We sell fittings for kitchen base cabinets to joiners and DIY stores, and customers keep asking for a way to reach the back of a narrow cabinet.
Please design a two-tier pull-out wire organizer: two wire baskets, one above the other, for pans, jars and bottles.

1. Each basket pulls out on its own, by at least 450 mm, and can't run off at the end.
2. Each basket carries 20 kg, drawn or closed. A full basket that reaches either end at 0.5 m/s must not bend anything.
3. It goes through a 290 mm wide opening with at least 5 mm free on each side. Inside depth is 560 to 590 mm. Overall height is at most 500 mm.
4. It fixes to the cabinet's floor and rear wall with 4 mm wood screws. The side walls stand back by varying amounts, so they can't carry it.
5. The fitter can set the upper tier over a range of at least 60 mm. At the highest setting, 280 mm bottles stand in the lower basket.
6. Sides and back reach at least 80 mm above the basket floor. The front may be lower, but not under 50 mm. No floor gap is over 22 mm.
7. A closed basket stays shut and takes 10 to 30 N to open.
8. Baskets come off without tools for washing, and never jump off in use.
9. It lasts 50,000 openings in a damp kitchen and keeps a bright metal look.
10. It weighs at most 8 kg.
11. We need 60,000 a year, at a middle price.

The maker is a wire and strip metal works with its own plating and moulding. Plastics can't go through its plating baths, and each wire piece should need only one bending radius.

## Design

**What a full, drawn basket does**

The load is 20 kg plus about 1.5 kg of basket and runners: 21.5 × 9.81 = 211 N, or 105 N a slide. I design for a travel of 504 mm. The middle of the upper basket's floor then hangs 251 mm ahead of the slides' noses, and this case sizes most of the unit.

- Tipping: the unit turns about the front edge of its front foot. The rear floor screws, 347 mm behind that edge, must hold 211 × 295 / 347 = 179 N, or about 350 N with both baskets drawn, less the unit's own weight. It has to be screwed down.
- Running into a stop: ½ × 21.5 × 0.5² = 2.7 J, about 1.35 J a slide. I size the rubber for 1.5 J.

**Carrying four slides without the cabinet's sides**

Two U-frames of 25 × 4 mm flat bar stand across the cabinet, 335 mm apart. Each sets the width between a left and a right slide in one bent piece. They measure 279 mm outside, which leaves 5.5 mm a side in the opening.

| Choice | Alternative | Why it loses |
|---|---|---|
| Open U-frames | Closed frames with a cross bar | Bottles of 280 mm reach 318 mm above the cabinet floor. At its lowest setting the upper basket comes down to 286 mm. No height between the tiers is free for a bar, and one above the upper basket would stop tall goods. |
| Three-member ball slides | Two-member slides, 533 mm long | At 450 mm of travel only 83 mm overlap. With five balls at each end of a row, the front group carries 105 × 262 / 48 = 573 N, or 115 N a ball. |
| Pull-out stop in steel, with rubber | Stop on the nylon nose pieces | 410 N on two 2.5 mm pegs is 42 MPa of shear at every hard pull. That is too much for 50,000 openings. |
| Baskets in hooks | Baskets welded to the runners | They couldn't come off for washing. |

**A slide that reaches 504 mm**

Each slide is 12.7 mm thick, 42.5 mm high and 533 mm long. Outer, middle and inner members are 1.2 mm strip. Each stage moves 252 mm, on two rows of 4 mm balls in raceways of 2.02 mm radius.

The nylon retainers put seven balls at each end of a row, because the tipping load acts there. At full stroke the front group of the outer stage carries 105 × 474 / 185 = 269 N, or 38 N a ball on average. The middle member sees 105 N × 290 mm = 30 N·m. With a section modulus of roughly 480 mm³ that is about 65 MPa.

**Stopping and catching 21.5 kg**

Going out, a tab at the tail of the inner member meets a 30 mm rubber buffer on a tab of the middle member. A tongue of the middle member meets a steel pin in the outer member's nose. The stops are in series, so one buffer softens both. I estimate 8.5 mm of give at 410 N.

Coming home, the same tail tab lands on a rubber bumper with a 12 mm cushion, for which I estimate 5.5 mm at 540 N. The bumper also has two wedge jaws, whose beads close 0.7 mm over each edge of the 14 mm wide tab. They are the catch, so no separate latch is needed.

**Baskets that lift off but don't jump off**

Two 5 mm carrier wires under each basket lie in eight hooks on the inner members. Each hook is 16 mm wide and its lip stands in a 17.5 mm gap between floor wires, so all eight share the blows lengthwise. Of the hooks, only the front ones locate the basket sideways, with 0.25 mm of play; the others allow 1.2 mm for variation in width. A sprung plastic pawl at each hook stands over the wire until a finger presses it back.

Floor wires are 2.5 mm at 20 mm pitch. A full upper basket puts 196 / 24 = 8.2 N on each; over 226 mm between carriers that gives 8.2 × 226 / 8 / 1.53 = 151 MPa. Three bars under them spread the load of a heavy pot. The top rim dips 30 mm at the front for the hand.

**Fitting to real cabinets**

The legs have three sets of holes for the upper slides, 34 mm apart. The screws go in from inside the slide. When it is drawn, a slot in the middle member lies over the front pair. Brackets slide along the upper slides until they touch the rear wall.

**Materials and processes at 60,000 a year**

| Pieces | Material, finish | Process and what it asks |
|---|---|---|
| U-frames | S235 flat bar, chrome | Bent, then drilled and tapped in a jig so that the legs' holes line up; holes clear of bends |
| Basket wires | S355 wire, chrome | Cut or CNC bent, one radius a piece; rims butt welded; resistance welded in a jig, so wires must cross and touch |
| Slide members | S550MC strip, zinc | Punched and roll formed; one section all along |
| Hooks | S355 strip, zinc | Stamped, welded to the inner member before plating |
| Pads between slide and leg | DC01, zinc | Stamped and countersunk, welded to the outer member |
| Rear brackets | DC01, chrome | Progressive die; reliefs at the bends |
| Stop pins | C10C, zinc passivated black | Cold headed, riveted in |
| Nose pieces | PA6-GF30 | Moulded; snapped in |
| Retainers | PA6 | Moulded; balls snap into the pockets |
| Clips | Acetal | Moulded; snapped in |
| Bumpers, buffers | TPU, 85 Shore A | Moulded; drawn across the slide, so that jaws and slots come free |

Balls and M4 × 8 countersunk screws are bought.

**Order of assembly**

1. Weld and plate the baskets. Weld pads and hooks to their members, then plate those.
2. Snap balls into retainers. Run the middle member into the outer retainer and press out its tab and tongues; a tongue would have blocked the way before.
3. Add the inner retainer, nose piece and buffer, and run in the inner member with its clips. Bend its end tabs.
4. Run this into the outer member, which already has its pin and nose piece. Bend the tail tab and push on the bumper.
5. Screw the slides to the frames and slip on the rear brackets.
6. Screw the unit to the cabinet and hook on the baskets.

**Check against the brief**

| Need | Verdict |
|---|---|
| 1. Travel 450 mm, stopped | Met: 504 mm |
| 2. 20 kg a basket | To be tested; the sums above stay below yield in the slide members and floor wires |
| 2. Full basket at 0.5 m/s | To be tested. The outer member's tail tab sees an estimated 3.0 N·m. In S355 its skin would yield at 2.4 and the whole section at 3.6, so this blow could set it a little. At the pull-out stop, the buffer's tab (410 N × 3.7 mm = 1.5 N·m against 1.2) and the inner member's tail tab (410 N × 4.8 mm = 2.0 N·m against 1.6) would also pass first yield. Coming home, the latter sees 540 N × 4.4 mm = 2.4 N·m, as much as its whole section would bear. The slide members are therefore of S550MC, which yields at 550 MPa: 2.4 N·m on this tab's 4.56 mm³ is 526 MPa, the highest of these stresses. It costs more, and whether it takes the raceways and the tabs' bends has to be tried, as has the blow itself, because 550 MPa leaves under 5% above a stress that rests on an estimated force. A harder slam may still set the tabs. |
| 3. Width, depth, height | Met as drawn: 279 mm wide, where 280 mm is the most, but that leaves the legs' bending tolerance 0.5 mm a side, and it has yet to be set; needs 544 mm of depth, and at 590 mm the brackets still grip 47 mm of slide; 453 mm high |
| 4. Floor and rear wall | Met: 5 mm holes in the feet, 4.5 mm holes and slots in the brackets, for 4 mm screws |
| 5. Range 60 mm, bottles 280 mm | Met: 68 mm; 315 mm clear |
| 6. Basket heights, floor gaps | Met: 90 mm, 60 mm at the dip; largest gap 18.8 mm |
| 7. Opening force 10 to 30 N | Missed by estimate, and to be tested: 12 to 19 N, but 8 to 31 N at the ends of moulding tolerance and friction, which misses at both. The tolerance on the jaws' grip must be narrowed before release; how far has to be worked out, and closer moulding costs more. The model still lacks the narrower tolerance. |
| 8. Off without tools, never jumps off | To be tested: eight pawls a basket, about 9 N each |
| 9. 50,000 openings, damp | To be tested. The raceways aren't heat treated and will bed in a little. Fatigue of the stop tabs, at up to 526 MPa in a hard closing, must be worked out first. The bright look isn't shown either: the coats' thicknesses must be specified for the damp. |
| 10. Mass 8 kg | Met: 7.0 kg |
| 11. Middle price | Not costed: the unit cost must be worked out, and the buyer asked for a target price |

Three more weak spots stay open:

- The open legs sway. 10 N sideways at 360 mm bends one leg by 10 × 360³ / (3 × 205,000 × 133) = 5.7 mm. Each leg has a hole at 195 mm, for a screw and packing to the cabinet's side where there is one. Elsewhere that screw can't help, so the legs must become stiffer; the model doesn't have that yet.
- The hooks load the slides off centre, so a drawn slide rolls inward by an estimated 3 to 4 degrees. What that does to the balls' load and the hooks' grip is still to be calculated.
- The basket sides are open for 42 mm between the rims, so small packets can slip out. Whether a further rim is wanted is a question for the buyer.

design.py (build123d, millimetres) builds the pieces and their assembly, and ends with product, the parts list, where each made piece names the folder of its shop programs. Its other words: bodies: what moves as one, the first standing still; joins: how the copies of a body hold; joints: a tree, each at 0 in the pose drawn; stops: copies that meet at the end of a range; couples: gears, screws, belts and cables; order: each copy with the way it comes from, and how far; show: about six seconds of the product at work; stands: false if it is held, hung or bolted down; mounted: what a wall, door or bench holds; carries: the load of its use; yearly: how many are made in a year; spec: the ratings, loads, sizes and flows of such a product.

FILE: design.py
"""Two-tier pull-out wire organizer: two welded baskets on three-member ball slides, in a frame of flat bar."""
from math import cos, pi, radians, tan

from build123d import *


# Frame
WIDTH = 279
BAR_W, BAR_T, FRAME_R = 25, 4, 10
LEG_H = 374
FRAME_YS = (56, 391)
TIER_ZS = (40, 364)  # centre lines of the slides
SETTING_PITCH, SETTINGS = 34, 3  # heights for the upper tier, which is moved by its screws
SCREW_ZS = (TIER_ZS[0], *(TIER_ZS[1] - i * SETTING_PITCH for i in range(SETTINGS)))
SCREW_D, SCREW_L, SCREW_HEAD_D = 4, 8, 9  # ISO 10642 M4 x 8 with a locking patch, put in from inside the slide
KEY_AF, KEY_DEPTH = 2.5, 1.5
SCREW_YS = (-8, 8)
WOOD_HOLE_D, SIDE_HOLE_Z, FLOOR_HOLE_XS = 5, 195, (-116, -88, 88, 116)  # for 4 mm wood screws
PAD_L, PAD_H, PAD_T, PAD_R = 35, 24, 3, 3
PAD_HOLE_D, PAD_SINK_D = 4.5, 7
SLIDE_X = WIDTH / 2 - BAR_T - PAD_T
FRAME = [(x * (WIDTH - BAR_T) / 2, 0, z) for x, z in ((-1, LEG_H), (-1, BAR_T / 2), (1, BAR_T / 2), (1, LEG_H))]

# Slide, 12.7 x 42.5 section: x runs inward from its back, z from its centre line
SLIDE_L, SLIDE_T, SLIDE_H = 533, 12.7, 42.5
T, CORNER_R = 1.2, 1  # strip of all three members
BALL_D, RACE_R, RACE_ANGLE, LIP = 4, 2.02, 22, 2.6  # the raceways hug the balls, which leaves 0.1 of side play
MIDDLE_X, OUTER_ROW_X, INNER_ROW_X = 3, 6.85, 8.85
SLOPE = tan(radians(RACE_ANGLE))
APEX = (RACE_R + T / 2) / cos(radians(RACE_ANGLE))
OUTER_ROW_Z = SLIDE_H / 2 - T - RACE_R
INNER_ROW_Z = OUTER_ROW_Z - 2 * APEX + (INNER_ROW_X - OUTER_ROW_X) * SLOPE
STAGE, MIDDLE_L = 252, 512  # travel of each moving member on the one that carries it; length
TAB_R, FRONT_TAB_W, FRONT_TAB_H = 1.2, 19, 5.5
STRIKER_W, STRIKER_H = 14, 7.3  # the inner member's rear tab, 1.2 clear of the middle member's web
SHOULDER_W, SHOULDER_H = 19, 3  # the striker is wider through its bend, which takes the blows at both ends of the stroke
TAIL_TAB_W, TAIL_TAB_H = 28, 10  # on the outer member, inside the bumper
KNUCKLE = T + TAB_R
NOSE_HOLE_D, NOSE_HOLE_Y, TAIL_HOLE_Y = 4.5, 10, 526  # the member hangs by its tail holes in the plating bath
HEAD_HOLE_D, ACCESS_L, ACCESS_W = 9.5, 28, 10  # room for screw heads and key

# Nose pieces
PEG_D, PEG_HOLE_D, PEG_L, DRAFT = 2.5, 3, 1.1, 0.6  # the lugs centre a nose piece; its pegs have room for the scatter of their pitch
OUTER_PEG_Z = 13  # kept clear of the rolled corner
MIDDLE_PEG_Z = 8
LUG_D, LUG_X, LUG_Z = 3, 0.7, 0.25  # from the row of balls: seated under the lip, clear of the moving member
ARM_HEEL, ARM_CROOK, ARM_TIP = 0.8, 1.3, 1.4  # from the row of balls
OUTER_STOP_L = 12
MIDDLE_STOP_L, MIDDLE_STOP_T, RIB_H, RIB_T = 10, 1.2, 5.1, 1.8

# Rear bumper and catch: it gives 5.5 mm at 540 N, and its jaws let go at about 8 N
BUMPER_T, BUMPER_LUG_D, BUMPER_LUG_Y = 12, 3.9, -3  # cushion ahead of the tail tab; lugs in the raceways
BUMPER_H, WALL, CORE_D, CORE_PITCH = 34, 2, 8, 11
JAW_L, JAW_T, JAW_TIP, JAW_RAMP = 5.2, 4, 0.6, 20  # wedges, whose ramps lead the striker in
JAW_W, JAW_PLAY, BEAD_R, BEAD_GRIP = 4.6, 0.3, 0.8, 0.7  # they pass between the middle member's web and the shoulder
BUMPER_Y = SLIDE_L - T - BUMPER_T
OUTER_TAIL, MIDDLE_TAIL, INNER_TAIL = SLIDE_L - KNUCKLE, T + MIDDLE_L, BUMPER_Y - KNUCKLE  # where the sections end

# Pull-out stop: the striker meets a buffer on a tab of the middle member, and a tongue of that meets a pin in the outer member
PIN_D, PIN_SET_D, PIN_SET_H = 4.4, 5.5, 0.5  # shank, and its end as riveted over
PIN_BLANK_L = (NOSE_HOLE_D ** 2 * T + PIN_SET_D ** 2 * PIN_SET_H) / PIN_D ** 2
PIN_HEAD_D, STOP_H = 7, 1.35  # the head and the tongues stand so far into the 1.8 between the webs
TONGUE_W, TONGUE_L, JOGGLE_ANGLE, CUT = 12, 8, 30, 1.5  # CUT: the slot punched round a tongue
JOGGLE_L = TONGUE_L + STOP_H * tan(radians(JOGGLE_ANGLE / 2))  # a tongue's flat length
BUFFER_L, BUFFER_T = 30, 5  # gives 8.5 mm at 410 N when a full basket runs out at 0.5 m/s
ANVIL_Y, ANVIL_H = BUMPER_Y - T - STAGE - BUFFER_L, T + BUFFER_T  # rear face and height of the buffer's tab

# Ball retainers: crown cages; the greased balls snap into pockets that close round them, and carry the cage
CAGE_L, CAGE_WEB_L, CAGE_WEB_T, CAGE_GAP = 234, 88, 1, 0.4
CAGE_T, CAGE_CHAMFER, CAGE_CROOK, CAGE_KNEE, CAGE_HEEL, CAGE_DRAFT = 1.6, 1.4, 1, 2.5, 3, 0.05
POCKET_D, POCKET_MOUTH = 4.1, 0.9
BALL_PITCH, BALLS_AN_END = 7, 7
POCKET_YS = [y for i in range(BALLS_AN_END) for y in ((i + 0.5) * BALL_PITCH, CAGE_L - (i + 0.5) * BALL_PITCH)]  # where the tipping load acts
OUTER_CAGE_PLAY, INNER_CAGE_PLAY = 2, 5  # to the nose pieces at full stroke: the blow never passes through a retainer
OUTER_CAGE_Y = OUTER_STOP_L + OUTER_CAGE_PLAY + STAGE / 2
INNER_CAGE_Y = T + MIDDLE_STOP_L + INNER_CAGE_PLAY + STAGE / 2
MIDDLE_ACCESS_Y = FRAME_YS[0] + STAGE  # the slot lies over the front screws when the slide is drawn

# Tabs and holes in the members' webs
INNER_TABS = ((KNUCKLE, -1, FRONT_TAB_W, FRONT_TAB_H), (INNER_TAIL, 1, STRIKER_W, STRIKER_H),  # root, way, width, height
              (INNER_TAIL, 1, SHOULDER_W, SHOULDER_H))
TONGUE_YS = (NOSE_HOLE_Y + PIN_HEAD_D / 2 + STAGE,  # tips: the first meets the pin, the second brings on a retainer that lags
             OUTER_CAGE_Y + CAGE_L + OUTER_CAGE_PLAY + STAGE / 2)
OUTER_HOLES = [(NOSE_HOLE_Y, 0, NOSE_HOLE_D),  # y, z, diameter
               *((y, s * OUTER_PEG_Z, PEG_HOLE_D) for y in (OUTER_STOP_L / 2, TAIL_HOLE_Y) for s in (-1, 1)),
               *((y + dy, 0, HEAD_HOLE_D) for y in FRAME_YS for dy in SCREW_YS)]
MIDDLE_HOLES = [(T + MIDDLE_STOP_L / 2, s * MIDDLE_PEG_Z, PEG_HOLE_D) for s in (-1, 1)]

# Baskets: z from the slides' centre line; the upper one is a little smaller
LOWER, UPPER = 0, 1
BASKET_YS, BASKET_WS = ((-5, 532), (-1, 514)), (250, 240)  # front and back, width
RIM_D, RIM_Z, RIM_R = 5, 86, 10
DIP, DIP_TOP_X, DIP_FOOT_X = 30, 82, 67
WAIST_D, WAIST_Z = 4, 39
SUPPORT_D, SUPPORT_X, SUPPORT_R = 5, 93.5, 7.5
FLOOR_D, FLOOR_Y, FLOOR_PITCH, FLOOR_WIRES = 2.5, 23, 20, (25, 24)
FLOOR_Z = -4.25  # underside of the cross wires
END_D, END_INSET, END_R, END_TOP = 4, 9, 5, 8.5  # the end wires are turned up against the inner members; how far
CARRIER_D, CARRIER_INSET = 5, 5
SET_DOWN = 0.04  # wires sink in some hundredths at a weld

# Hooks and clips: x from the face of the inner member
HOOK_YS = (33, 93, 413, 473)
HOOK_T, HOOK_R, HOOK_W, HOOK_TOP = 1.2, 1.2, 16, 9.5
# Only the front hook locates the basket sideways. With the end wire 15 above its lip it keeps the drawn slide from rolling inward,
# and there the inner member's free nose springs to the frame's width; the other hooks let the basket float
CLOSE_PLAY, FLOAT, FLOOR_GAP = 0.25, 1.2, 2.5
LIP_TOP, LIP_R = 0, 3  # each hook's lip finds its way between two floor wires, so that all share the blows at the stops
FACE_X = SLIDE_X - SLIDE_T
FLOOR_L = 2 * (FACE_X - FLOOR_GAP)
CARRIER_OUT = 7
CARRIER_X = FACE_X - CARRIER_OUT
CARRIER_Z = FLOOR_Z - CARRIER_D / 2 + SET_DOWN
END_WIRE = [(x * (FACE_X - CLOSE_PLAY - END_D / 2), 0, z) for x, z in ((-1, END_TOP), (-1, FLOOR_Z + END_D / 2), (1, FLOOR_Z + END_D / 2), (1, END_TOP))]
CLIP_Z, CLIP_W, CLIP_H, CLIP_T = 5, 13, 5, 2.5
STEM_W, STEM_T, STEM_X, STEM_NECK, STEM_R, ROOT_R, STEM_PLAY = 5, 0.8, 2.9, 0.7, 1.5, 0.3, 0.15
WINDOW_L, WINDOW_H, HOOK_WINDOW_H, WINDOW_R = 5.4, 4, 4.8, 0.6
PRONG_T, PRONG_PLAY, BARB, BARB_RAMP, BARB_L, SLIT = 0.8, 0.1, 0.6, 0.3, 1.3, 1.4
WINDOWS = [(y, s * CLIP_Z) for y in HOOK_YS for s in (-1, 1)]  # two rows, so that one member serves left and right

# Rear bracket
BRACKET_Y, BRACKET_L, BRACKET_T, BRACKET_R, BRACKET_PLAY = 452, 99, 1.2, 1.2, 0.3
BRACKET_H = SLIDE_H + 2 * (BRACKET_PLAY + BRACKET_T)
BRACKET_D, BRACKET_LIP, RELIEF = 12.7, 3.9, 2  # the lips hook over the outer member
KNEE = BRACKET_T + BRACKET_R
SLEEVE_L, NECK_H = BRACKET_L - KNEE - RELIEF, BRACKET_H - 2 * (KNEE + BRACKET_T)
FLANGE_L, FLANGE_R = 47, 2  # its holes take 3 and 4 mm wood screws
FLANGE_HOLES = ((23, 17, 3.5), (32, 17, 3.5), (27.5, 10, 4.5))  # x, z, diameter; above and below
FLANGE_SLOTS = ((40.5, 14, 10, 90), (40.5, -14, 10, 90), (30, 0, 17, 0))  # x, z, length, angle
SLOT_W = 4.5


def both_halves(half):
    """Corners of a section that is symmetric about z = 0, from those of its upper half."""
    return [(x, -z) for x, z in reversed(half)] + half


def flank(x, row_x, row_z, side):
    """The point at x on the flank of a raceway above (side 1) or below (side -1) a row of balls."""
    return x, row_z + side * (APEX - abs(x - row_x) * SLOPE)


def member(*half):
    """Mid-line of a slide member: its corners, and the radius at each."""
    radii = [CORNER_R + T / 2] + [RACE_R + T / 2] * (len(half) - 2)
    return both_halves(list(half)), radii[::-1] + radii


OUTER_ROW, INNER_ROW = (OUTER_ROW_X, OUTER_ROW_Z), (INNER_ROW_X, INNER_ROW_Z)
OUTER = member(*(flank(x, *OUTER_ROW, 1) for x in (T / 2, OUTER_ROW_X, OUTER_ROW_X + LIP)))
MIDDLE = member(*(flank(x, *OUTER_ROW, -1) for x in (MIDDLE_X + T / 2, OUTER_ROW_X)),
                *(flank(x, *INNER_ROW, 1) for x in (INNER_ROW_X, INNER_ROW_X + LIP)))
INNER = member(*(flank(x, *INNER_ROW, -1) for x in (SLIDE_T - T / 2, INNER_ROW_X, INNER_ROW_X - LIP)))


def strip(corners, radius, thickness):
    """Section of bent sheet about its mid-line."""
    with BuildSketch() as section:
        with BuildLine():
            FilletPolyline(corners, radius=radius)
        trace(line_width=thickness)
    return section.sketch


def station(y):
    """Section plane across a slide, facing the front."""
    return Plane.XZ.offset(-y)


def wire(corners, radius, diameter, close):
    with BuildPart() as part:
        with BuildLine() as line:
            FilletPolyline(corners, radius=radius, close=close)
        with BuildSketch(Plane(line.wire() @ 0, z_dir=line.wire() % 0)):
            Circle(diameter / 2)
        sweep(path=line.wire())
    return part.part


def straight_wire(diameter, length):
    with BuildPart() as part:
        Cylinder(diameter / 2, length)
    return part.part


def loop(tier, z, inset=0, dip=()):
    """Corners of a rim, which is butt welded in the middle of its back."""
    x, front, back = BASKET_WS[tier] / 2, BASKET_YS[tier][0] + inset, BASKET_YS[tier][1] - inset
    return [(-x, back, z), (-x, front, z), *((u, front, z - v) for u, v in dip), (x, front, z), (x, back, z)]


def top_rim(tier):
    return loop(tier, RIM_Z, dip=((-DIP_TOP_X, 0), (-DIP_FOOT_X, DIP), (DIP_FOOT_X, DIP), (DIP_TOP_X, 0))), RIM_R, RIM_D, True


def waist_rim(tier):
    return loop(tier, WAIST_Z, (SUPPORT_D + WAIST_D) / 2 - SET_DOWN), RIM_R, WAIST_D, True


def support_bar(tier, dip=0):
    """A long U: front upright, run under the floor, rear upright."""
    (front, back), low, top = BASKET_YS[tier], FLOOR_Z - SUPPORT_D / 2 + SET_DOWN, RIM_Z - RIM_D / 2
    return [(0, front, top - dip), (0, front, low), (0, back, low), (0, back, top)], SUPPORT_R, SUPPORT_D, False


def carrier_length(tier):
    return BASKET_YS[tier][1] - BASKET_YS[tier][0] - 2 * CARRIER_INSET


def make_lower_top_rim():
    return wire(*top_rim(LOWER))


def make_upper_top_rim():
    return wire(*top_rim(UPPER))


def make_lower_waist_rim():
    return wire(*waist_rim(LOWER))


def make_upper_waist_rim():
    return wire(*waist_rim(UPPER))


def make_lower_side_bar():
    return wire(*support_bar(LOWER))


def make_upper_side_bar():
    return wire(*support_bar(UPPER))


def make_lower_middle_bar():
    return wire(*support_bar(LOWER, DIP))


def make_upper_middle_bar():
    return wire(*support_bar(UPPER, DIP))


def make_lower_carrier():
    return straight_wire(CARRIER_D, carrier_length(LOWER))


def make_upper_carrier():
    return straight_wire(CARRIER_D, carrier_length(UPPER))


def make_floor_wire():
    return straight_wire(FLOOR_D, FLOOR_L)


def make_end_wire():
    return wire(END_WIRE, END_R, END_D, False)


def make_frame():
    with BuildPart() as part:
        with BuildSketch(Plane.XZ):
            add(strip([(x, z) for x, _, z in FRAME], FRAME_R + BAR_T / 2, BAR_T))
        extrude(amount=BAR_W / 2, both=True)
        with BuildSketch(Plane.YZ):
            with Locations([(y, z) for y in SCREW_YS for z in SCREW_ZS]):
                Circle(SCREW_D / 2)  # tapped M4
            with Locations((0, SIDE_HOLE_Z)):
                Circle(WOOD_HOLE_D / 2)
        extrude(amount=WIDTH, both=True, mode=Mode.SUBTRACT)
        with Locations([(x, 0, BAR_T) for x in FLOOR_HOLE_XS]):
            Hole(WOOD_HOLE_D / 2)
    return part.part


def make_pad():
    with BuildPart() as part:
        with BuildSketch():
            RectangleRounded(PAD_L, PAD_H, PAD_R)
        extrude(amount=PAD_T)
        with Locations([(y, 0, PAD_T) for y in SCREW_YS]):
            CounterSinkHole(PAD_HOLE_D / 2, PAD_SINK_D / 2, counter_sink_angle=90)
    return part.part


def tongue(height):
    """Flat length of a tab."""
    return height - KNUCKLE + pi / 2 * (TAB_R + T / 2)


def tab(back, side, root, way, height, closed):
    """Section of a tab on a member's web; it stays straight until the members are nested."""
    x, y = back + side * T / 2, root + way * (TAB_R + T / 2)
    if closed:
        return strip([(x, root - way), (x, y), (back + side * height, y)], TAB_R + T / 2, T)
    with BuildSketch() as section:
        with Locations((x, root + way * tongue(height) / 2)):
            Rectangle(T, tongue(height))
    return section.sketch


def make_outer_member(closed=True):
    with BuildPart() as part:
        with BuildSketch(station(OUTER_TAIL)):
            add(strip(*OUTER, T))
        extrude(amount=OUTER_TAIL)
        with BuildSketch():
            add(tab(0, 1, OUTER_TAIL, 1, TAIL_TAB_H, closed))
        extrude(amount=TAIL_TAB_W / 2, both=True)
        with BuildSketch(Plane.YZ):
            for y, z, d in OUTER_HOLES:
                with Locations((y, z)):
                    Circle(d / 2)
        extrude(amount=T, mode=Mode.SUBTRACT)
    return part.part


def joggle(tip, closed):
    """Section of a tongue in the middle member's web; it is pressed out once the retainer is on."""
    x, root, run = MIDDLE_X + T / 2, tip + TONGUE_L, STOP_H / tan(radians(JOGGLE_ANGLE))
    if closed:
        return strip([(x, root + 1), (x, root - 1), (x - STOP_H, root - 1 - run), (x - STOP_H, tip)], CORNER_R + T / 2, T)
    with BuildSketch() as section:
        with Locations((x, root)):
            Rectangle(T, JOGGLE_L, align=(Align.CENTER, Align.MAX))
    return section.sketch


MIDDLE_CUTS = [(ANVIL_Y - KNUCKLE, 1, STRIKER_W, tongue(ANVIL_H)),  # root, way, width, flat length
               *((tip + TONGUE_L, -1, TONGUE_W, JOGGLE_L) for tip in TONGUE_YS)]


def make_middle_member(closed=True):
    with BuildPart() as part:
        with BuildSketch(station(MIDDLE_TAIL)):
            add(strip(*MIDDLE, T))
        extrude(amount=MIDDLE_L)
        with BuildSketch(Plane.YZ.offset(MIDDLE_X)):
            for y, z, d in MIDDLE_HOLES:
                with Locations((y, z)):
                    Circle(d / 2)
            with Locations((MIDDLE_ACCESS_Y, 0)):
                SlotOverall(ACCESS_L, ACCESS_W)
            for root, way, width, length in MIDDLE_CUTS:
                with Locations((root + way * (length + CUT) / 2, 0)):
                    Rectangle(length + CUT, width + 2 * CUT)
        extrude(amount=T, mode=Mode.SUBTRACT)
        with BuildSketch():
            add(tab(MIDDLE_X, 1, ANVIL_Y - KNUCKLE, 1, ANVIL_H, closed))
        extrude(amount=STRIKER_W / 2, both=True)
        with BuildSketch():
            add([joggle(tip, closed) for tip in TONGUE_YS])
        extrude(amount=TONGUE_W / 2, both=True)
    return part.part


def make_stop_pin(closed=True):
    """A flat-headed rivet; its shank swells to the hole."""
    shank = [(NOSE_HOLE_D, T), (PIN_SET_D, PIN_SET_H)] if closed else [(PIN_D, PIN_BLANK_L)]
    with BuildPart() as part:
        Cylinder(PIN_HEAD_D / 2, STOP_H, align=(Align.CENTER, Align.CENTER, Align.MIN))
        for diameter, length in shank:
            with BuildSketch(part.faces().sort_by(Axis.Z)[0]):
                Circle(diameter / 2)
            extrude(amount=length)
    return part.part


def make_inner_member(closed=True):
    with BuildPart() as part:
        with BuildSketch(station(INNER_TAIL)):
            add(strip(*INNER, T))
        extrude(amount=INNER_TAIL - KNUCKLE)
        for root, way, width, height in INNER_TABS:
            with BuildSketch():
                add(tab(SLIDE_T, -1, root, way, height, closed))
            extrude(amount=width / 2, both=True)
        with BuildSketch(Plane.YZ.offset(SLIDE_T)):
            with Locations(WINDOWS):
                RectangleRounded(WINDOW_L, WINDOW_H, WINDOW_R)
        extrude(amount=-T, mode=Mode.SUBTRACT)
    return part.part


def cage_back(web_x, row):
    """Half the outline that faces the carrying member's web at web_x."""
    x, z = row
    return [(web_x + CAGE_GAP, z + CAGE_T / 2 - CAGE_CHAMFER), (x - CAGE_KNEE, z + CAGE_T / 2)]


def cage(web_x, row, fork_y):
    """A channel, forked from fork_y on so that it passes the stop."""
    (x, z), front = row, web_x + CAGE_GAP + CAGE_WEB_T
    outside = [*cage_back(web_x, row), (x + POCKET_MOUTH, z + CAGE_T / 2 - CAGE_DRAFT)]
    inside = [(front, z - CAGE_T / 2 - CAGE_CROOK), (x - CAGE_KNEE, z - CAGE_T / 2), (x + POCKET_MOUTH, z - CAGE_T / 2 + CAGE_DRAFT)]
    with BuildPart() as part:
        with BuildSketch(station(CAGE_L)):
            Polygon(both_halves(outside) + both_halves(inside)[::-1], align=None)
        extrude(amount=CAGE_L)
        with Locations((web_x, fork_y, 0)):
            Box(SLIDE_T, CAGE_L - CAGE_WEB_L, 2 * (z - CAGE_HEEL), align=(Align.MIN, Align.MIN, Align.CENTER), mode=Mode.SUBTRACT)
        with Locations([(x, y, side * z) for y in POCKET_YS for side in (-1, 1)]):
            Sphere(POCKET_D / 2, mode=Mode.SUBTRACT)
    return part.part


def make_outer_retainer():
    return cage(T, OUTER_ROW, 0)


def make_inner_retainer():
    return cage(MIDDLE_X + T, INNER_ROW, CAGE_WEB_L)


def stop_section(back, thickness, row):
    """A plate on a member's web, with two arms whose round ends snap into the raceways."""
    x, z = row
    with BuildSketch() as section:
        Polygon((back, 0), (back + thickness, 0), (back + thickness, z - ARM_CROOK), (x, z), (x, z + ARM_TIP), (back, z - ARM_HEEL), align=None)
        with Locations((x + LUG_X, z + LUG_Z)):
            Circle(LUG_D / 2)
        mirror(about=Plane.XZ)
    return section.sketch


def pegs(back, z):
    """Two pegs in the member's web that hold a nose piece lengthwise."""
    with BuildPart() as part:
        with BuildSketch(Plane.YZ.offset(back - PEG_L)):
            with Locations((0, z), (0, -z)):
                Circle(PEG_D / 2)
        extrude(amount=PEG_L + 0.5)
    return part.part

def make_outer_stop():
    with BuildPart() as part:
        with BuildSketch(Plane.XZ):
            add(stop_section(T, STOP_H, OUTER_ROW))
        extrude(amount=OUTER_STOP_L / 2, both=True, taper=DRAFT)
        with BuildSketch(Plane.YZ.offset(T - 1)):  # notch for the pin's head
            Polygon(both_halves([(0, PIN_HEAD_D / 2 + 0.5), (OUTER_STOP_L, PIN_HEAD_D / 2 + 1)]), align=None)
        extrude(amount=STOP_H + 2, mode=Mode.SUBTRACT)
        add(pegs(T, OUTER_PEG_Z))
    return part.part


def make_middle_stop():
    with BuildPart() as part:
        with BuildSketch(Plane.XZ):
            add(stop_section(MIDDLE_X + T, MIDDLE_STOP_T, INNER_ROW))
            with Locations((MIDDLE_X + T, MIDDLE_PEG_Z), (MIDDLE_X + T, -MIDDLE_PEG_Z)):
                Rectangle(RIB_H, RIB_T, align=(Align.MIN, Align.CENTER))  # the front tab takes the middle member home by these ribs
        extrude(amount=MIDDLE_STOP_L / 2, both=True, taper=DRAFT)
        add(pegs(MIDDLE_X + T, MIDDLE_PEG_Z))
    return part.part


def tab_slot(base, y, width):
    """Room for a tab whose front face is at y, chamfered to clear its bend."""
    with BuildPart() as part:
        with BuildSketch():
            Polygon((base, y - TAB_R), (base + TAB_R, y), (SLIDE_T, y), (SLIDE_T, y + T), (base, y + T), align=None)
        extrude(amount=width / 2, both=True)
    return part.part


def make_bumper():
    """It is pushed over the outer member's tail tab, which holds it against the closing blow and the pull of its own jaws."""
    length, throat, ramp = BUMPER_T + T + WALL, STRIKER_W / 2 + JAW_PLAY, radians(JAW_RAMP)
    barb = STRIKER_W / 2 - BEAD_GRIP + BEAD_R * (1 - tan(pi / 4 + ramp / 2))  # the corner that is rounded to a bead
    tip = barb + (JAW_L - T) * tan(ramp)
    parting = Plane.YZ.offset(OUTER_ROW_X)
    with BuildPart() as part:
        with BuildSketch(parting) as cushion:
            Rectangle(length, BUMPER_H, align=(Align.MIN, Align.CENTER))
        extrude(amount=TAIL_TAB_H - OUTER_ROW_X, taper=DRAFT)
        extrude(cushion.sketch, amount=OUTER_ROW_X - T, dir=(-1, 0, 0), taper=DRAFT)
        with BuildSketch(parting):  # two jaws, whose beads close over the striker
            Polygon((1, throat), (1, throat + JAW_T), (-JAW_L, tip + JAW_TIP), (-JAW_L, tip), (-T, barb), (-T, throat), align=None)
            fillet(vertices().sort_by(Axis.Y)[0], BEAD_R)
            mirror(about=Plane.XZ)
        extrude(amount=JAW_W / 2, both=True, taper=DRAFT)
        with BuildSketch(parting):
            with Locations((BUMPER_T / 2, 0)), GridLocations(0, CORE_PITCH, 1, 3):
                Circle(CORE_D / 2)
        extrude(amount=OUTER_ROW_X, both=True, taper=-DRAFT, mode=Mode.SUBTRACT)
        with BuildSketch(station(length)):
            with Locations((OUTER_ROW_X, OUTER_ROW_Z), (OUTER_ROW_X, -OUTER_ROW_Z)):
                Circle(BUMPER_LUG_D / 2)
        extrude(amount=length - BUMPER_LUG_Y)
        add(tab_slot(T, BUMPER_T, TAIL_TAB_W), mode=Mode.SUBTRACT)
    return part.part


def make_buffer():
    """A rubber block with a collar that is pushed over the middle member's tab."""
    with BuildPart() as part:
        with BuildSketch(Plane.YZ.offset(BUFFER_T / 2)):
            Rectangle(BUFFER_L, STRIKER_W, align=(Align.MIN, Align.CENTER))
            with Locations((-T / 2, 0)):
                Rectangle(T + 2 * WALL, STRIKER_W + 2 * WALL)
        extrude(amount=BUFFER_T / 2, both=True, taper=DRAFT)
        add(tab_slot(0, -T, STRIKER_W), mode=Mode.SUBTRACT)
    return part.part


def hook_line(play):
    foot, lip = CARRIER_Z - (CARRIER_D + HOOK_T) / 2, CARRIER_OUT + (CARRIER_D + HOOK_T) / 2 + play
    return [(HOOK_T / 2, HOOK_TOP), (HOOK_T / 2, foot), (lip, foot), (lip, LIP_TOP)]


def hook(play):
    """The carrier wire lies in it."""
    with BuildPart() as part:
        with BuildSketch(Plane.XZ):
            add(strip(hook_line(play), HOOK_R + HOOK_T / 2, HOOK_T))
        extrude(amount=HOOK_W / 2, both=True)
        fillet(part.edges().filter_by(Axis.X).group_by(Axis.Z)[-2], LIP_R)
        with BuildSketch(Plane.YZ):
            with Locations((0, CLIP_Z)):
                RectangleRounded(WINDOW_L, HOOK_WINDOW_H, WINDOW_R)
        extrude(amount=HOOK_T, mode=Mode.SUBTRACT)
    return part.part


def make_front_hook():
    return hook(CLOSE_PLAY)


def make_hook():
    return hook(FLOAT)


def make_clip():
    edge, behind = WINDOW_H / 2 - PRONG_PLAY, PRONG_PLAY - T
    root, carrier = Vector(STEM_X, -CLIP_H / 2 - STEM_NECK), Vector(CARRIER_OUT, CARRIER_Z - CLIP_Z)
    tip = carrier + (root - carrier).normalized() * (CARRIER_D / 2 + STEM_PLAY)
    with BuildPart() as part:
        with BuildSketch(Plane.XZ):  # head
            with Locations((HOOK_T, 0)):
                Rectangle(CLIP_T, CLIP_H, align=(Align.MIN, Align.CENTER))
                Rectangle(SLIT, 2 * (edge - PRONG_T), align=(Align.MIN, Align.CENTER), mode=Mode.SUBTRACT)
        extrude(amount=CLIP_W / 2, both=True, taper=DRAFT)
        with BuildSketch(Plane.XZ):  # two prongs, whose ramped barbs take up the sheets' tolerance
            Polygon((HOOK_T + SLIT, edge), (behind, edge), (behind - BARB_RAMP, edge + BARB), (behind - BARB_L, edge - 2 * PRONG_PLAY),
                    (behind - BARB_L, edge - PRONG_T), (HOOK_T + SLIT, edge - PRONG_T), align=None)
            mirror(about=Plane.XZ)
        extrude(amount=WINDOW_L / 2 - WINDOW_R, both=True)
        with BuildSketch(Plane.XZ):  # a pawl: the carrier wire slips down past it, and it stands on the wire until a finger presses it back
            add(strip([(STEM_X, -edge), root, tip], STEM_R, STEM_T))
        extrude(amount=STEM_W / 2, both=True)
        fillet([e for e in part.edges() if (e.center() - Vector(STEM_X, 0, -CLIP_H / 2)).length < STEM_W / 3], ROOT_R)
    return part.part


SLEEVE = both_halves([(BRACKET_T / 2, (BRACKET_H - BRACKET_T) / 2), (BRACKET_D - BRACKET_T / 2, (BRACKET_H - BRACKET_T) / 2),
                      (BRACKET_D - BRACKET_T / 2, BRACKET_H / 2 - BRACKET_LIP)])


def make_rear_bracket():
    with BuildPart() as part:
        with BuildSketch(station(SLEEVE_L)):
            add(strip(SLEEVE, BRACKET_R + BRACKET_T / 2, BRACKET_T))
        extrude(amount=SLEEVE_L)
        with BuildSketch():
            y = BRACKET_L - BRACKET_T / 2
            add(strip([(BRACKET_T / 2, SLEEVE_L), (BRACKET_T / 2, y), (KNEE + RELIEF, y)], BRACKET_R + BRACKET_T / 2, BRACKET_T))
        extrude(amount=NECK_H / 2, both=True)
        with BuildSketch(station(BRACKET_L)):
            with Locations((FLANGE_L, 0)):
                RectangleRounded(FLANGE_L - KNEE - RELIEF, BRACKET_H, FLANGE_R, align=(Align.MAX, Align.CENTER))
            for x, z, d in FLANGE_HOLES:
                with Locations((x, z), (x, -z)):
                    Circle(d / 2, mode=Mode.SUBTRACT)
            for x, z, length, angle in FLANGE_SLOTS:
                with Locations((x, z)):
                    SlotOverall(length, SLOT_W, rotation=angle, mode=Mode.SUBTRACT)
        extrude(amount=BRACKET_T)
    return part.part


def make_ball():
    with BuildPart() as part:
        Sphere(BALL_D / 2)
    return part.part


def make_screw():
    with BuildPart() as part:
        top = (Align.CENTER, Align.CENTER, Align.MAX)
        Cylinder(SCREW_D / 2, SCREW_L, align=top)
        Cone(SCREW_D / 2, SCREW_HEAD_D / 2, (SCREW_HEAD_D - SCREW_D) / 2, align=top)
        with BuildSketch():
            RegularPolygon(KEY_AF / 2, 6, major_radius=False)
        extrude(amount=-KEY_DEPTH, mode=Mode.SUBTRACT)
    return part.part


# Slides in the order lower left, lower right, upper left, upper right; a right one is a left one turned over
SLIDES = [Location((side * SLIDE_X, 0, z), (0, 90 + side * 90, 0)) for z in TIER_ZS for side in (-1, 1)]
FACES = [Location((side * FACE_X, 0, z), (0, 0, 90 + side * 90)) for z in TIER_ZS for side in (-1, 1)]
BASKETS = [Location((0, 0, z)) for z in TIER_ZS]
BALLS = [(x, start + y, side * z) for (x, z), start in ((OUTER_ROW, OUTER_CAGE_Y), (INNER_ROW, INNER_CAGE_Y)) for side in (-1, 1) for y in POCKET_YS]

if __name__ == "__main__":
    frame, pad, screw, bracket = make_frame(), make_pad(), make_screw(), make_rear_bracket()
    outer, middle, inner, pin = make_outer_member(), make_middle_member(), make_inner_member(), make_stop_pin()
    outer_cage, inner_cage, ball = make_outer_retainer(), make_inner_retainer(), make_ball()
    outer_stop, middle_stop, bumper, buffer = make_outer_stop(), make_middle_stop(), make_bumper(), make_buffer()
    front_hook, plain_hook, clip = make_front_hook(), make_hook(), make_clip()
    lower_bar, upper_bar, lower_carrier, upper_carrier = make_lower_side_bar(), make_upper_side_bar(), make_lower_carrier(), make_upper_carrier()
    floor_wire, end_wire = make_floor_wire(), make_end_wire()
    lower, upper = BASKETS
    assembly = Compound(children=[
        *[Location((0, y, 0)) * frame for y in FRAME_YS],  # Frame
        *[s * outer for s in SLIDES],  # Outer member
        *[s * Location(Plane.YZ) * Location((y, 0, -PAD_T)) * pad for s in SLIDES for y in FRAME_YS],  # Pad
        *[s * Location(Plane.YZ) * Location((y + dy, 0, (SCREW_HEAD_D - PAD_SINK_D) / 2)) * screw for s in SLIDES for y in FRAME_YS for dy in SCREW_YS],  # Screw
        *[s * Location((0, OUTER_STOP_L / 2, 0)) * outer_stop for s in SLIDES],  # Outer stop
        *[s * Location((0, BUMPER_Y, 0)) * bumper for s in SLIDES],  # Bumper
        *[s * Location((0, OUTER_CAGE_Y, 0)) * outer_cage for s in SLIDES],  # Outer retainer
        *[s * middle for s in SLIDES],  # Middle member
        *[s * Location((T, NOSE_HOLE_Y, 0), (0, 90, 0)) * pin for s in SLIDES],  # Stop pin
        *[s * Location((MIDDLE_X + T, ANVIL_Y, 0)) * buffer for s in SLIDES],  # Buffer
        *[s * Location((0, T + MIDDLE_STOP_L / 2, 0)) * middle_stop for s in SLIDES],  # Middle stop
        *[s * Location((0, INNER_CAGE_Y, 0)) * inner_cage for s in SLIDES],  # Inner retainer
        *[s * Location(at) * ball for s in SLIDES for at in BALLS],  # Ball
        *[s * inner for s in SLIDES],  # Inner member
        *[Location((0, HOOK_YS[0], 0)) * f * front_hook for f in FACES],  # Front hook
        *[Location((0, y, 0)) * f * plain_hook for f in FACES for y in HOOK_YS[1:]],  # Hook
        *[Location((0, y, CLIP_Z)) * f * clip for f in FACES for y in HOOK_YS],  # Clip
        *[s * Location((-BRACKET_T - BRACKET_PLAY, BRACKET_Y, 0)) * bracket for s in SLIDES[2:]],  # Rear bracket
        lower * make_lower_top_rim(),  # Lower top rim-1
        upper * make_upper_top_rim(),  # Upper top rim-1
        lower * make_lower_waist_rim(),  # Lower waist rim-1
        upper * make_upper_waist_rim(),  # Upper waist rim-1
        lower * make_lower_middle_bar(),  # Lower middle bar-1
        upper * make_upper_middle_bar(),  # Upper middle bar-1
        *[lower * Location((x, 0, 0)) * lower_bar for x in (-SUPPORT_X, SUPPORT_X)],  # Lower side bar
        *[upper * Location((x, 0, 0)) * upper_bar for x in (-SUPPORT_X, SUPPORT_X)],  # Upper side bar
        *[lower * Location((x, sum(BASKET_YS[LOWER]) / 2, CARRIER_Z), (90, 0, 0)) * lower_carrier for x in (-CARRIER_X, CARRIER_X)],  # Lower carrier
        *[upper * Location((x, sum(BASKET_YS[UPPER]) / 2, CARRIER_Z), (90, 0, 0)) * upper_carrier for x in (-CARRIER_X, CARRIER_X)],  # Upper carrier
        *[b * Location((0, FLOOR_Y + i * FLOOR_PITCH, FLOOR_Z + FLOOR_D / 2), (0, 90, 0)) * floor_wire for b, n in zip(BASKETS, FLOOR_WIRES) for i in range(n)],  # Floor wire
        *[b * Location((0, y, 0)) * end_wire for b, (front, back) in zip(BASKETS, BASKET_YS) for y in (front + END_INSET, back - END_INSET)],  # End wire
    ])


def copies(piece, unit, count):
    """Names of a piece's copies in one slide, row of balls or basket."""
    return [f"{piece}-{unit * count + i + 1}" for i in range(count)]


UP, DOWN, FRONT, REAR = (0, 0, 1), (0, 0, -1), (0, -1, 0), (0, 1, 0)
TIERS, ROW, HOOKS, STROKE = ("Lower", "Upper"), 2 * BALLS_AN_END, len(HOOK_YS), 2 * STAGE
FLOORS = [[f"Floor wire-{sum(FLOOR_WIRES[:b]) + i + 1}" for i in range(n)] for b, n in enumerate(FLOOR_WIRES)]
bodies, joints, stops, couples, joins = {"frame": []}, [], [], [], []
bench, fitting, hooking = [], [], []

for b, tier in enumerate(TIERS):
    basket = f"{tier.lower()} basket"
    bars, carriers = [*copies(f"{tier} side bar", 0, 2), f"{tier} middle bar-1"], copies(f"{tier} carrier", 0, 2)
    cross, rims = FLOORS[b] + copies("End wire", b, 2), [f"{tier} waist rim-1", f"{tier} top rim-1"]
    bodies[basket] = bars + carriers + cross + rims
    joins += [[w, bar, "weld"] for w in cross for bar in bars + carriers]  # resistance welds at each crossing
    joins += [[rim, bar, "weld"] for rim in rims for bar in bars]
    # Both bumpers of a tier hold it shut, and the strikers press their soft jaws aside; the left one is named
    joints.append({"name": basket, "type": "slide", "on": "frame", "moves": basket, "at": (0, SLIDE_L / 2, TIER_ZS[b]), "axis": FRONT,
                   "range": [0, STROKE], "holds_by": [f"Bumper-{2 * b + 1}", f"Inner member-{2 * b + 1}"]})
    bench.append({"group": basket, "steps": [
        {"put": bars}, {"put": cross, "from": UP, "travel": 110}, {"put": carriers, "from": DOWN, "travel": 20},
        *({"put": [rim], "from": UP, "travel": 70} for rim in rims)]})
    hooking.append({"put": [f"@{basket}"], "path": [(0, 0, 25), (0, -SLIDE_L - 20, 0)]})  # users hook it on drawn slides

for s, place in enumerate(SLIDES):
    n, inward, tier = s + 1, (-1) ** s, TIERS[s // 2]
    basket, midway = f"{tier.lower()} basket", f"middle {n}"
    open_side, back_side = ({"from": (way, 0, 0), "travel": 20} for way in (inward, -inward))
    fixed, second, runner = f"Outer member-{n}", f"Middle member-{n}", f"Inner member-{n}"
    rows = [copies("Ball", 4 * s + r, ROW) for r in range(4)]
    pads, hooks, clips = copies("Pad", s, 2), [f"Front hook-{n}", *copies("Hook", s, HOOKS - 1)], copies("Clip", s, HOOKS)
    pin, buffer = f"Stop pin-{n}", f"Buffer-{n}"
    for base, parts in ((fixed, pads), (runner, hooks)):
        joins += [[c, base, "weld"] for c in parts]  # resistance welds, made before plating
    joins += [[f"Outer stop-{n}", fixed, "snap"], [f"Bumper-{n}", fixed, "snap"], [f"Middle stop-{n}", second, "snap"]]
    joins += [[pin, fixed, "stake"], [buffer, second, "press"]]
    joins += [[c, other, "snap"] for c in clips for other in (runner, f"{tier} carrier-{s % 2 + 1}")]

    # Each retainer goes half as far as the member that it carries. Nothing times the middle member: the two stages
    # run out in any order, each to its own stop; here it goes half as far as the basket
    guide = {"type": "slide", "at": (place * Location((OUTER_ROW_X, SLIDE_L / 2, 0))).position, "axis": FRONT}
    rolling = {"drive": basket, "friction": True, "planet": True}
    bodies[basket] += [runner, *hooks, *clips]
    bodies[midway] = [second, buffer, f"Middle stop-{n}"]
    drawn = {c: STROKE for c in (runner, *hooks, *clips)} | {c: STAGE for c in bodies[midway]}
    joints.append({"name": midway, "on": "frame", "moves": midway, "range": [0, STAGE], **guide})
    couples.append({"follows": midway, "ratio": 0.5, "between": [second, rows[0][0]], **rolling})
    for r, kind, base, track, carried in ((0, "Outer", "frame", fixed, second), (2, "Inner", midway, second, runner)):
        holder, roller, (first, *others) = f"{kind.lower()} retainer {n}", f"{kind.lower()} ball {n}", rows[r] + rows[r + 1]
        # All the balls roll, pressed by the basket's weight; only one in each retainer has a joint
        bodies[holder], bodies[roller] = [f"{kind} retainer-{n}", *others], [first]
        joins += [[c, f"{kind} retainer-{n}", "snap"] for c in others]
        bench.append({"group": holder, "steps": [{"put": [f"{kind} retainer-{n}"]}, {"put": [first, *others], **open_side}]})
        drawn |= {c: (r + 1) * STAGE / 2 for c in (first, *bodies[holder])}
        joints += [{"name": holder, "on": base, "moves": holder, "range": [0, STAGE / 2], **guide},
                   {"name": roller, "type": "hinge", "on": holder, "moves": roller, "axis": (inward, 0, 0),
                    "at": (place * Location(BALLS[r * ROW])).position}]
        couples += [{"follows": holder, "ratio": 0.25, "between": [first, track], **rolling},
                    {"follows": roller, "ratio": 90 / pi / BALL_D, "between": [first, carried], **rolling}]
    stops += [{"joint": basket, "at": 0, "between": [runner, f"Bumper-{n}"]},
              {"joint": basket, "at": STROKE, "between": [runner, buffer]},
              {"joint": basket, "at": STROKE, "between": [second, pin]}]

    drawn_out = {"aside": {c: (0, -out, 0) for c, out in drawn.items()}, **open_side}
    bench += [
        {"group": f"runner {n}", "steps": [
            {"put": [runner]}, {"put": hooks, **open_side}, {"put": clips, "path": [(inward * 3.6, 0, 0), (0, 0, 20)]}]},
        {"group": f"nest {n}", "steps": [
            {"put": [f"@outer retainer {n}"]}, {"put": [second], "from": FRONT, "travel": SLIDE_L},  # then its tab and tongues are formed
            {"put": [f"@inner retainer {n}"], "from": FRONT, "travel": SLIDE_L}, {"put": [f"Middle stop-{n}", buffer], **open_side},
            {"put": [f"@runner {n}"], "from": REAR, "travel": SLIDE_L + 20}]},  # then both its tabs are bent
        {"group": f"channel {n}", "steps": [
            {"put": [fixed]}, {"put": pads, **back_side}, {"put": [pin], **open_side}, {"put": [f"Outer stop-{n}"], **open_side}]},
        {"group": f"slide {n}", "steps": [
            {"put": [f"@nest {n}"]}, {"put": [f"@channel {n}"], "from": FRONT, "travel": SLIDE_L + 20},  # then its tab is bent
            {"put": [f"Bumper-{n}"], **drawn_out}]}]
    fitting += [{"put": [f"@slide {n}"], **open_side}, {"put": copies("Screw", s, 4), **drawn_out}]  # the key goes through the slot

# Each bracket is slid back to the cabinet's wall, and wood screws keep it there; these are not among the pieces
for n, place in enumerate(SLIDES[2:], 1):
    bodies[f"bracket {n}"] = [f"Rear bracket-{n}"]
    joints.append({"name": f"bracket {n}", "type": "slide", "on": "frame", "moves": f"bracket {n}", "comes_out": True, "axis": REAR,
                   "at": (place * Location((0, BRACKET_Y, 0))).position, "range": [SLIDE_L + WALL + BRACKET_T - BRACKET_Y - BRACKET_L, SLIDE_L - BRACKET_Y]})

WIRES = [f"{tier} {piece}" for tier in TIERS for piece in ("top rim", "waist rim", "side bar", "middle bar", "carrier")]
MADE = [("mild steel S235", "chrome", ["Frame"]),
        ("structural steel S355", "chrome", ["Floor wire", "End wire", *WIRES]),
        ("high-strength steel S550MC", "zinc steel", ["Outer member", "Middle member", "Inner member"]),  # rolling hardens the raceways
        ("structural steel S355", "zinc steel", ["Front hook", "Hook"]),
        ("steel DC01", "zinc steel", ["Pad"]),
        ("steel DC01", "chrome", ["Rear bracket"]),
        ("cold-heading steel C10C", "blackened steel", ["Stop pin"]),
        ("PA6-GF30", "black plastic", ["Outer stop", "Middle stop"]),
        ("PA6", "light grey plastic", ["Outer retainer", "Inner retainer"]),
        ("acetal (POM)", "black plastic", ["Clip"]),
        ("TPU", "black rubber", ["Bumper", "Buffer"])]  # 85 Shore A
pieces = {name: {"folder": name.lower().replace(" ", "_"), "material": material, "finish": finish}
          for material, finish, names in MADE for name in names}
for name in ("Outer member", "Middle member", "Inner member", "Stop pin"):
    pieces[name]["set"] = True

product = {
    "name": "Two-tier pull-out wire organizer",
    "yearly": 60000,
    "pieces": {**pieces, "Ball": {"bought": f"BALL {BALL_D}"}, "Screw": {"bought": f"ISO10642 M{SCREW_D}x{SCREW_L}", "finish": "zinc steel"}},
    "bodies": bodies, "joins": joins, "joints": joints, "stops": stops, "couples": couples,
    "order": [*bench, {"put": ["Frame-1", "Frame-2"]}, *fitting,
              {"put": ["Rear bracket-1", "Rear bracket-2"], "from": REAR, "travel": BRACKET_L}, *hooking],
    "show": [{"move": {"lower basket": STROKE}, "seconds": 2}, {"move": {"lower basket": 0, "upper basket": STROKE}, "seconds": 2.5},
             {"move": {"upper basket": 0}, "seconds": 1.5}],
    "carries": [{"on": floor, "newtons": 220} for floor in FLOORS],
    "stands": False,
    # Wood screws go through the inner floor holes and, against sway, the side holes; the wall holds the brackets too
    "mounted": ["Frame-1", "Frame-2"],
    "spec": {"size": [WIDTH, 559, None], "grams": 7000},
}
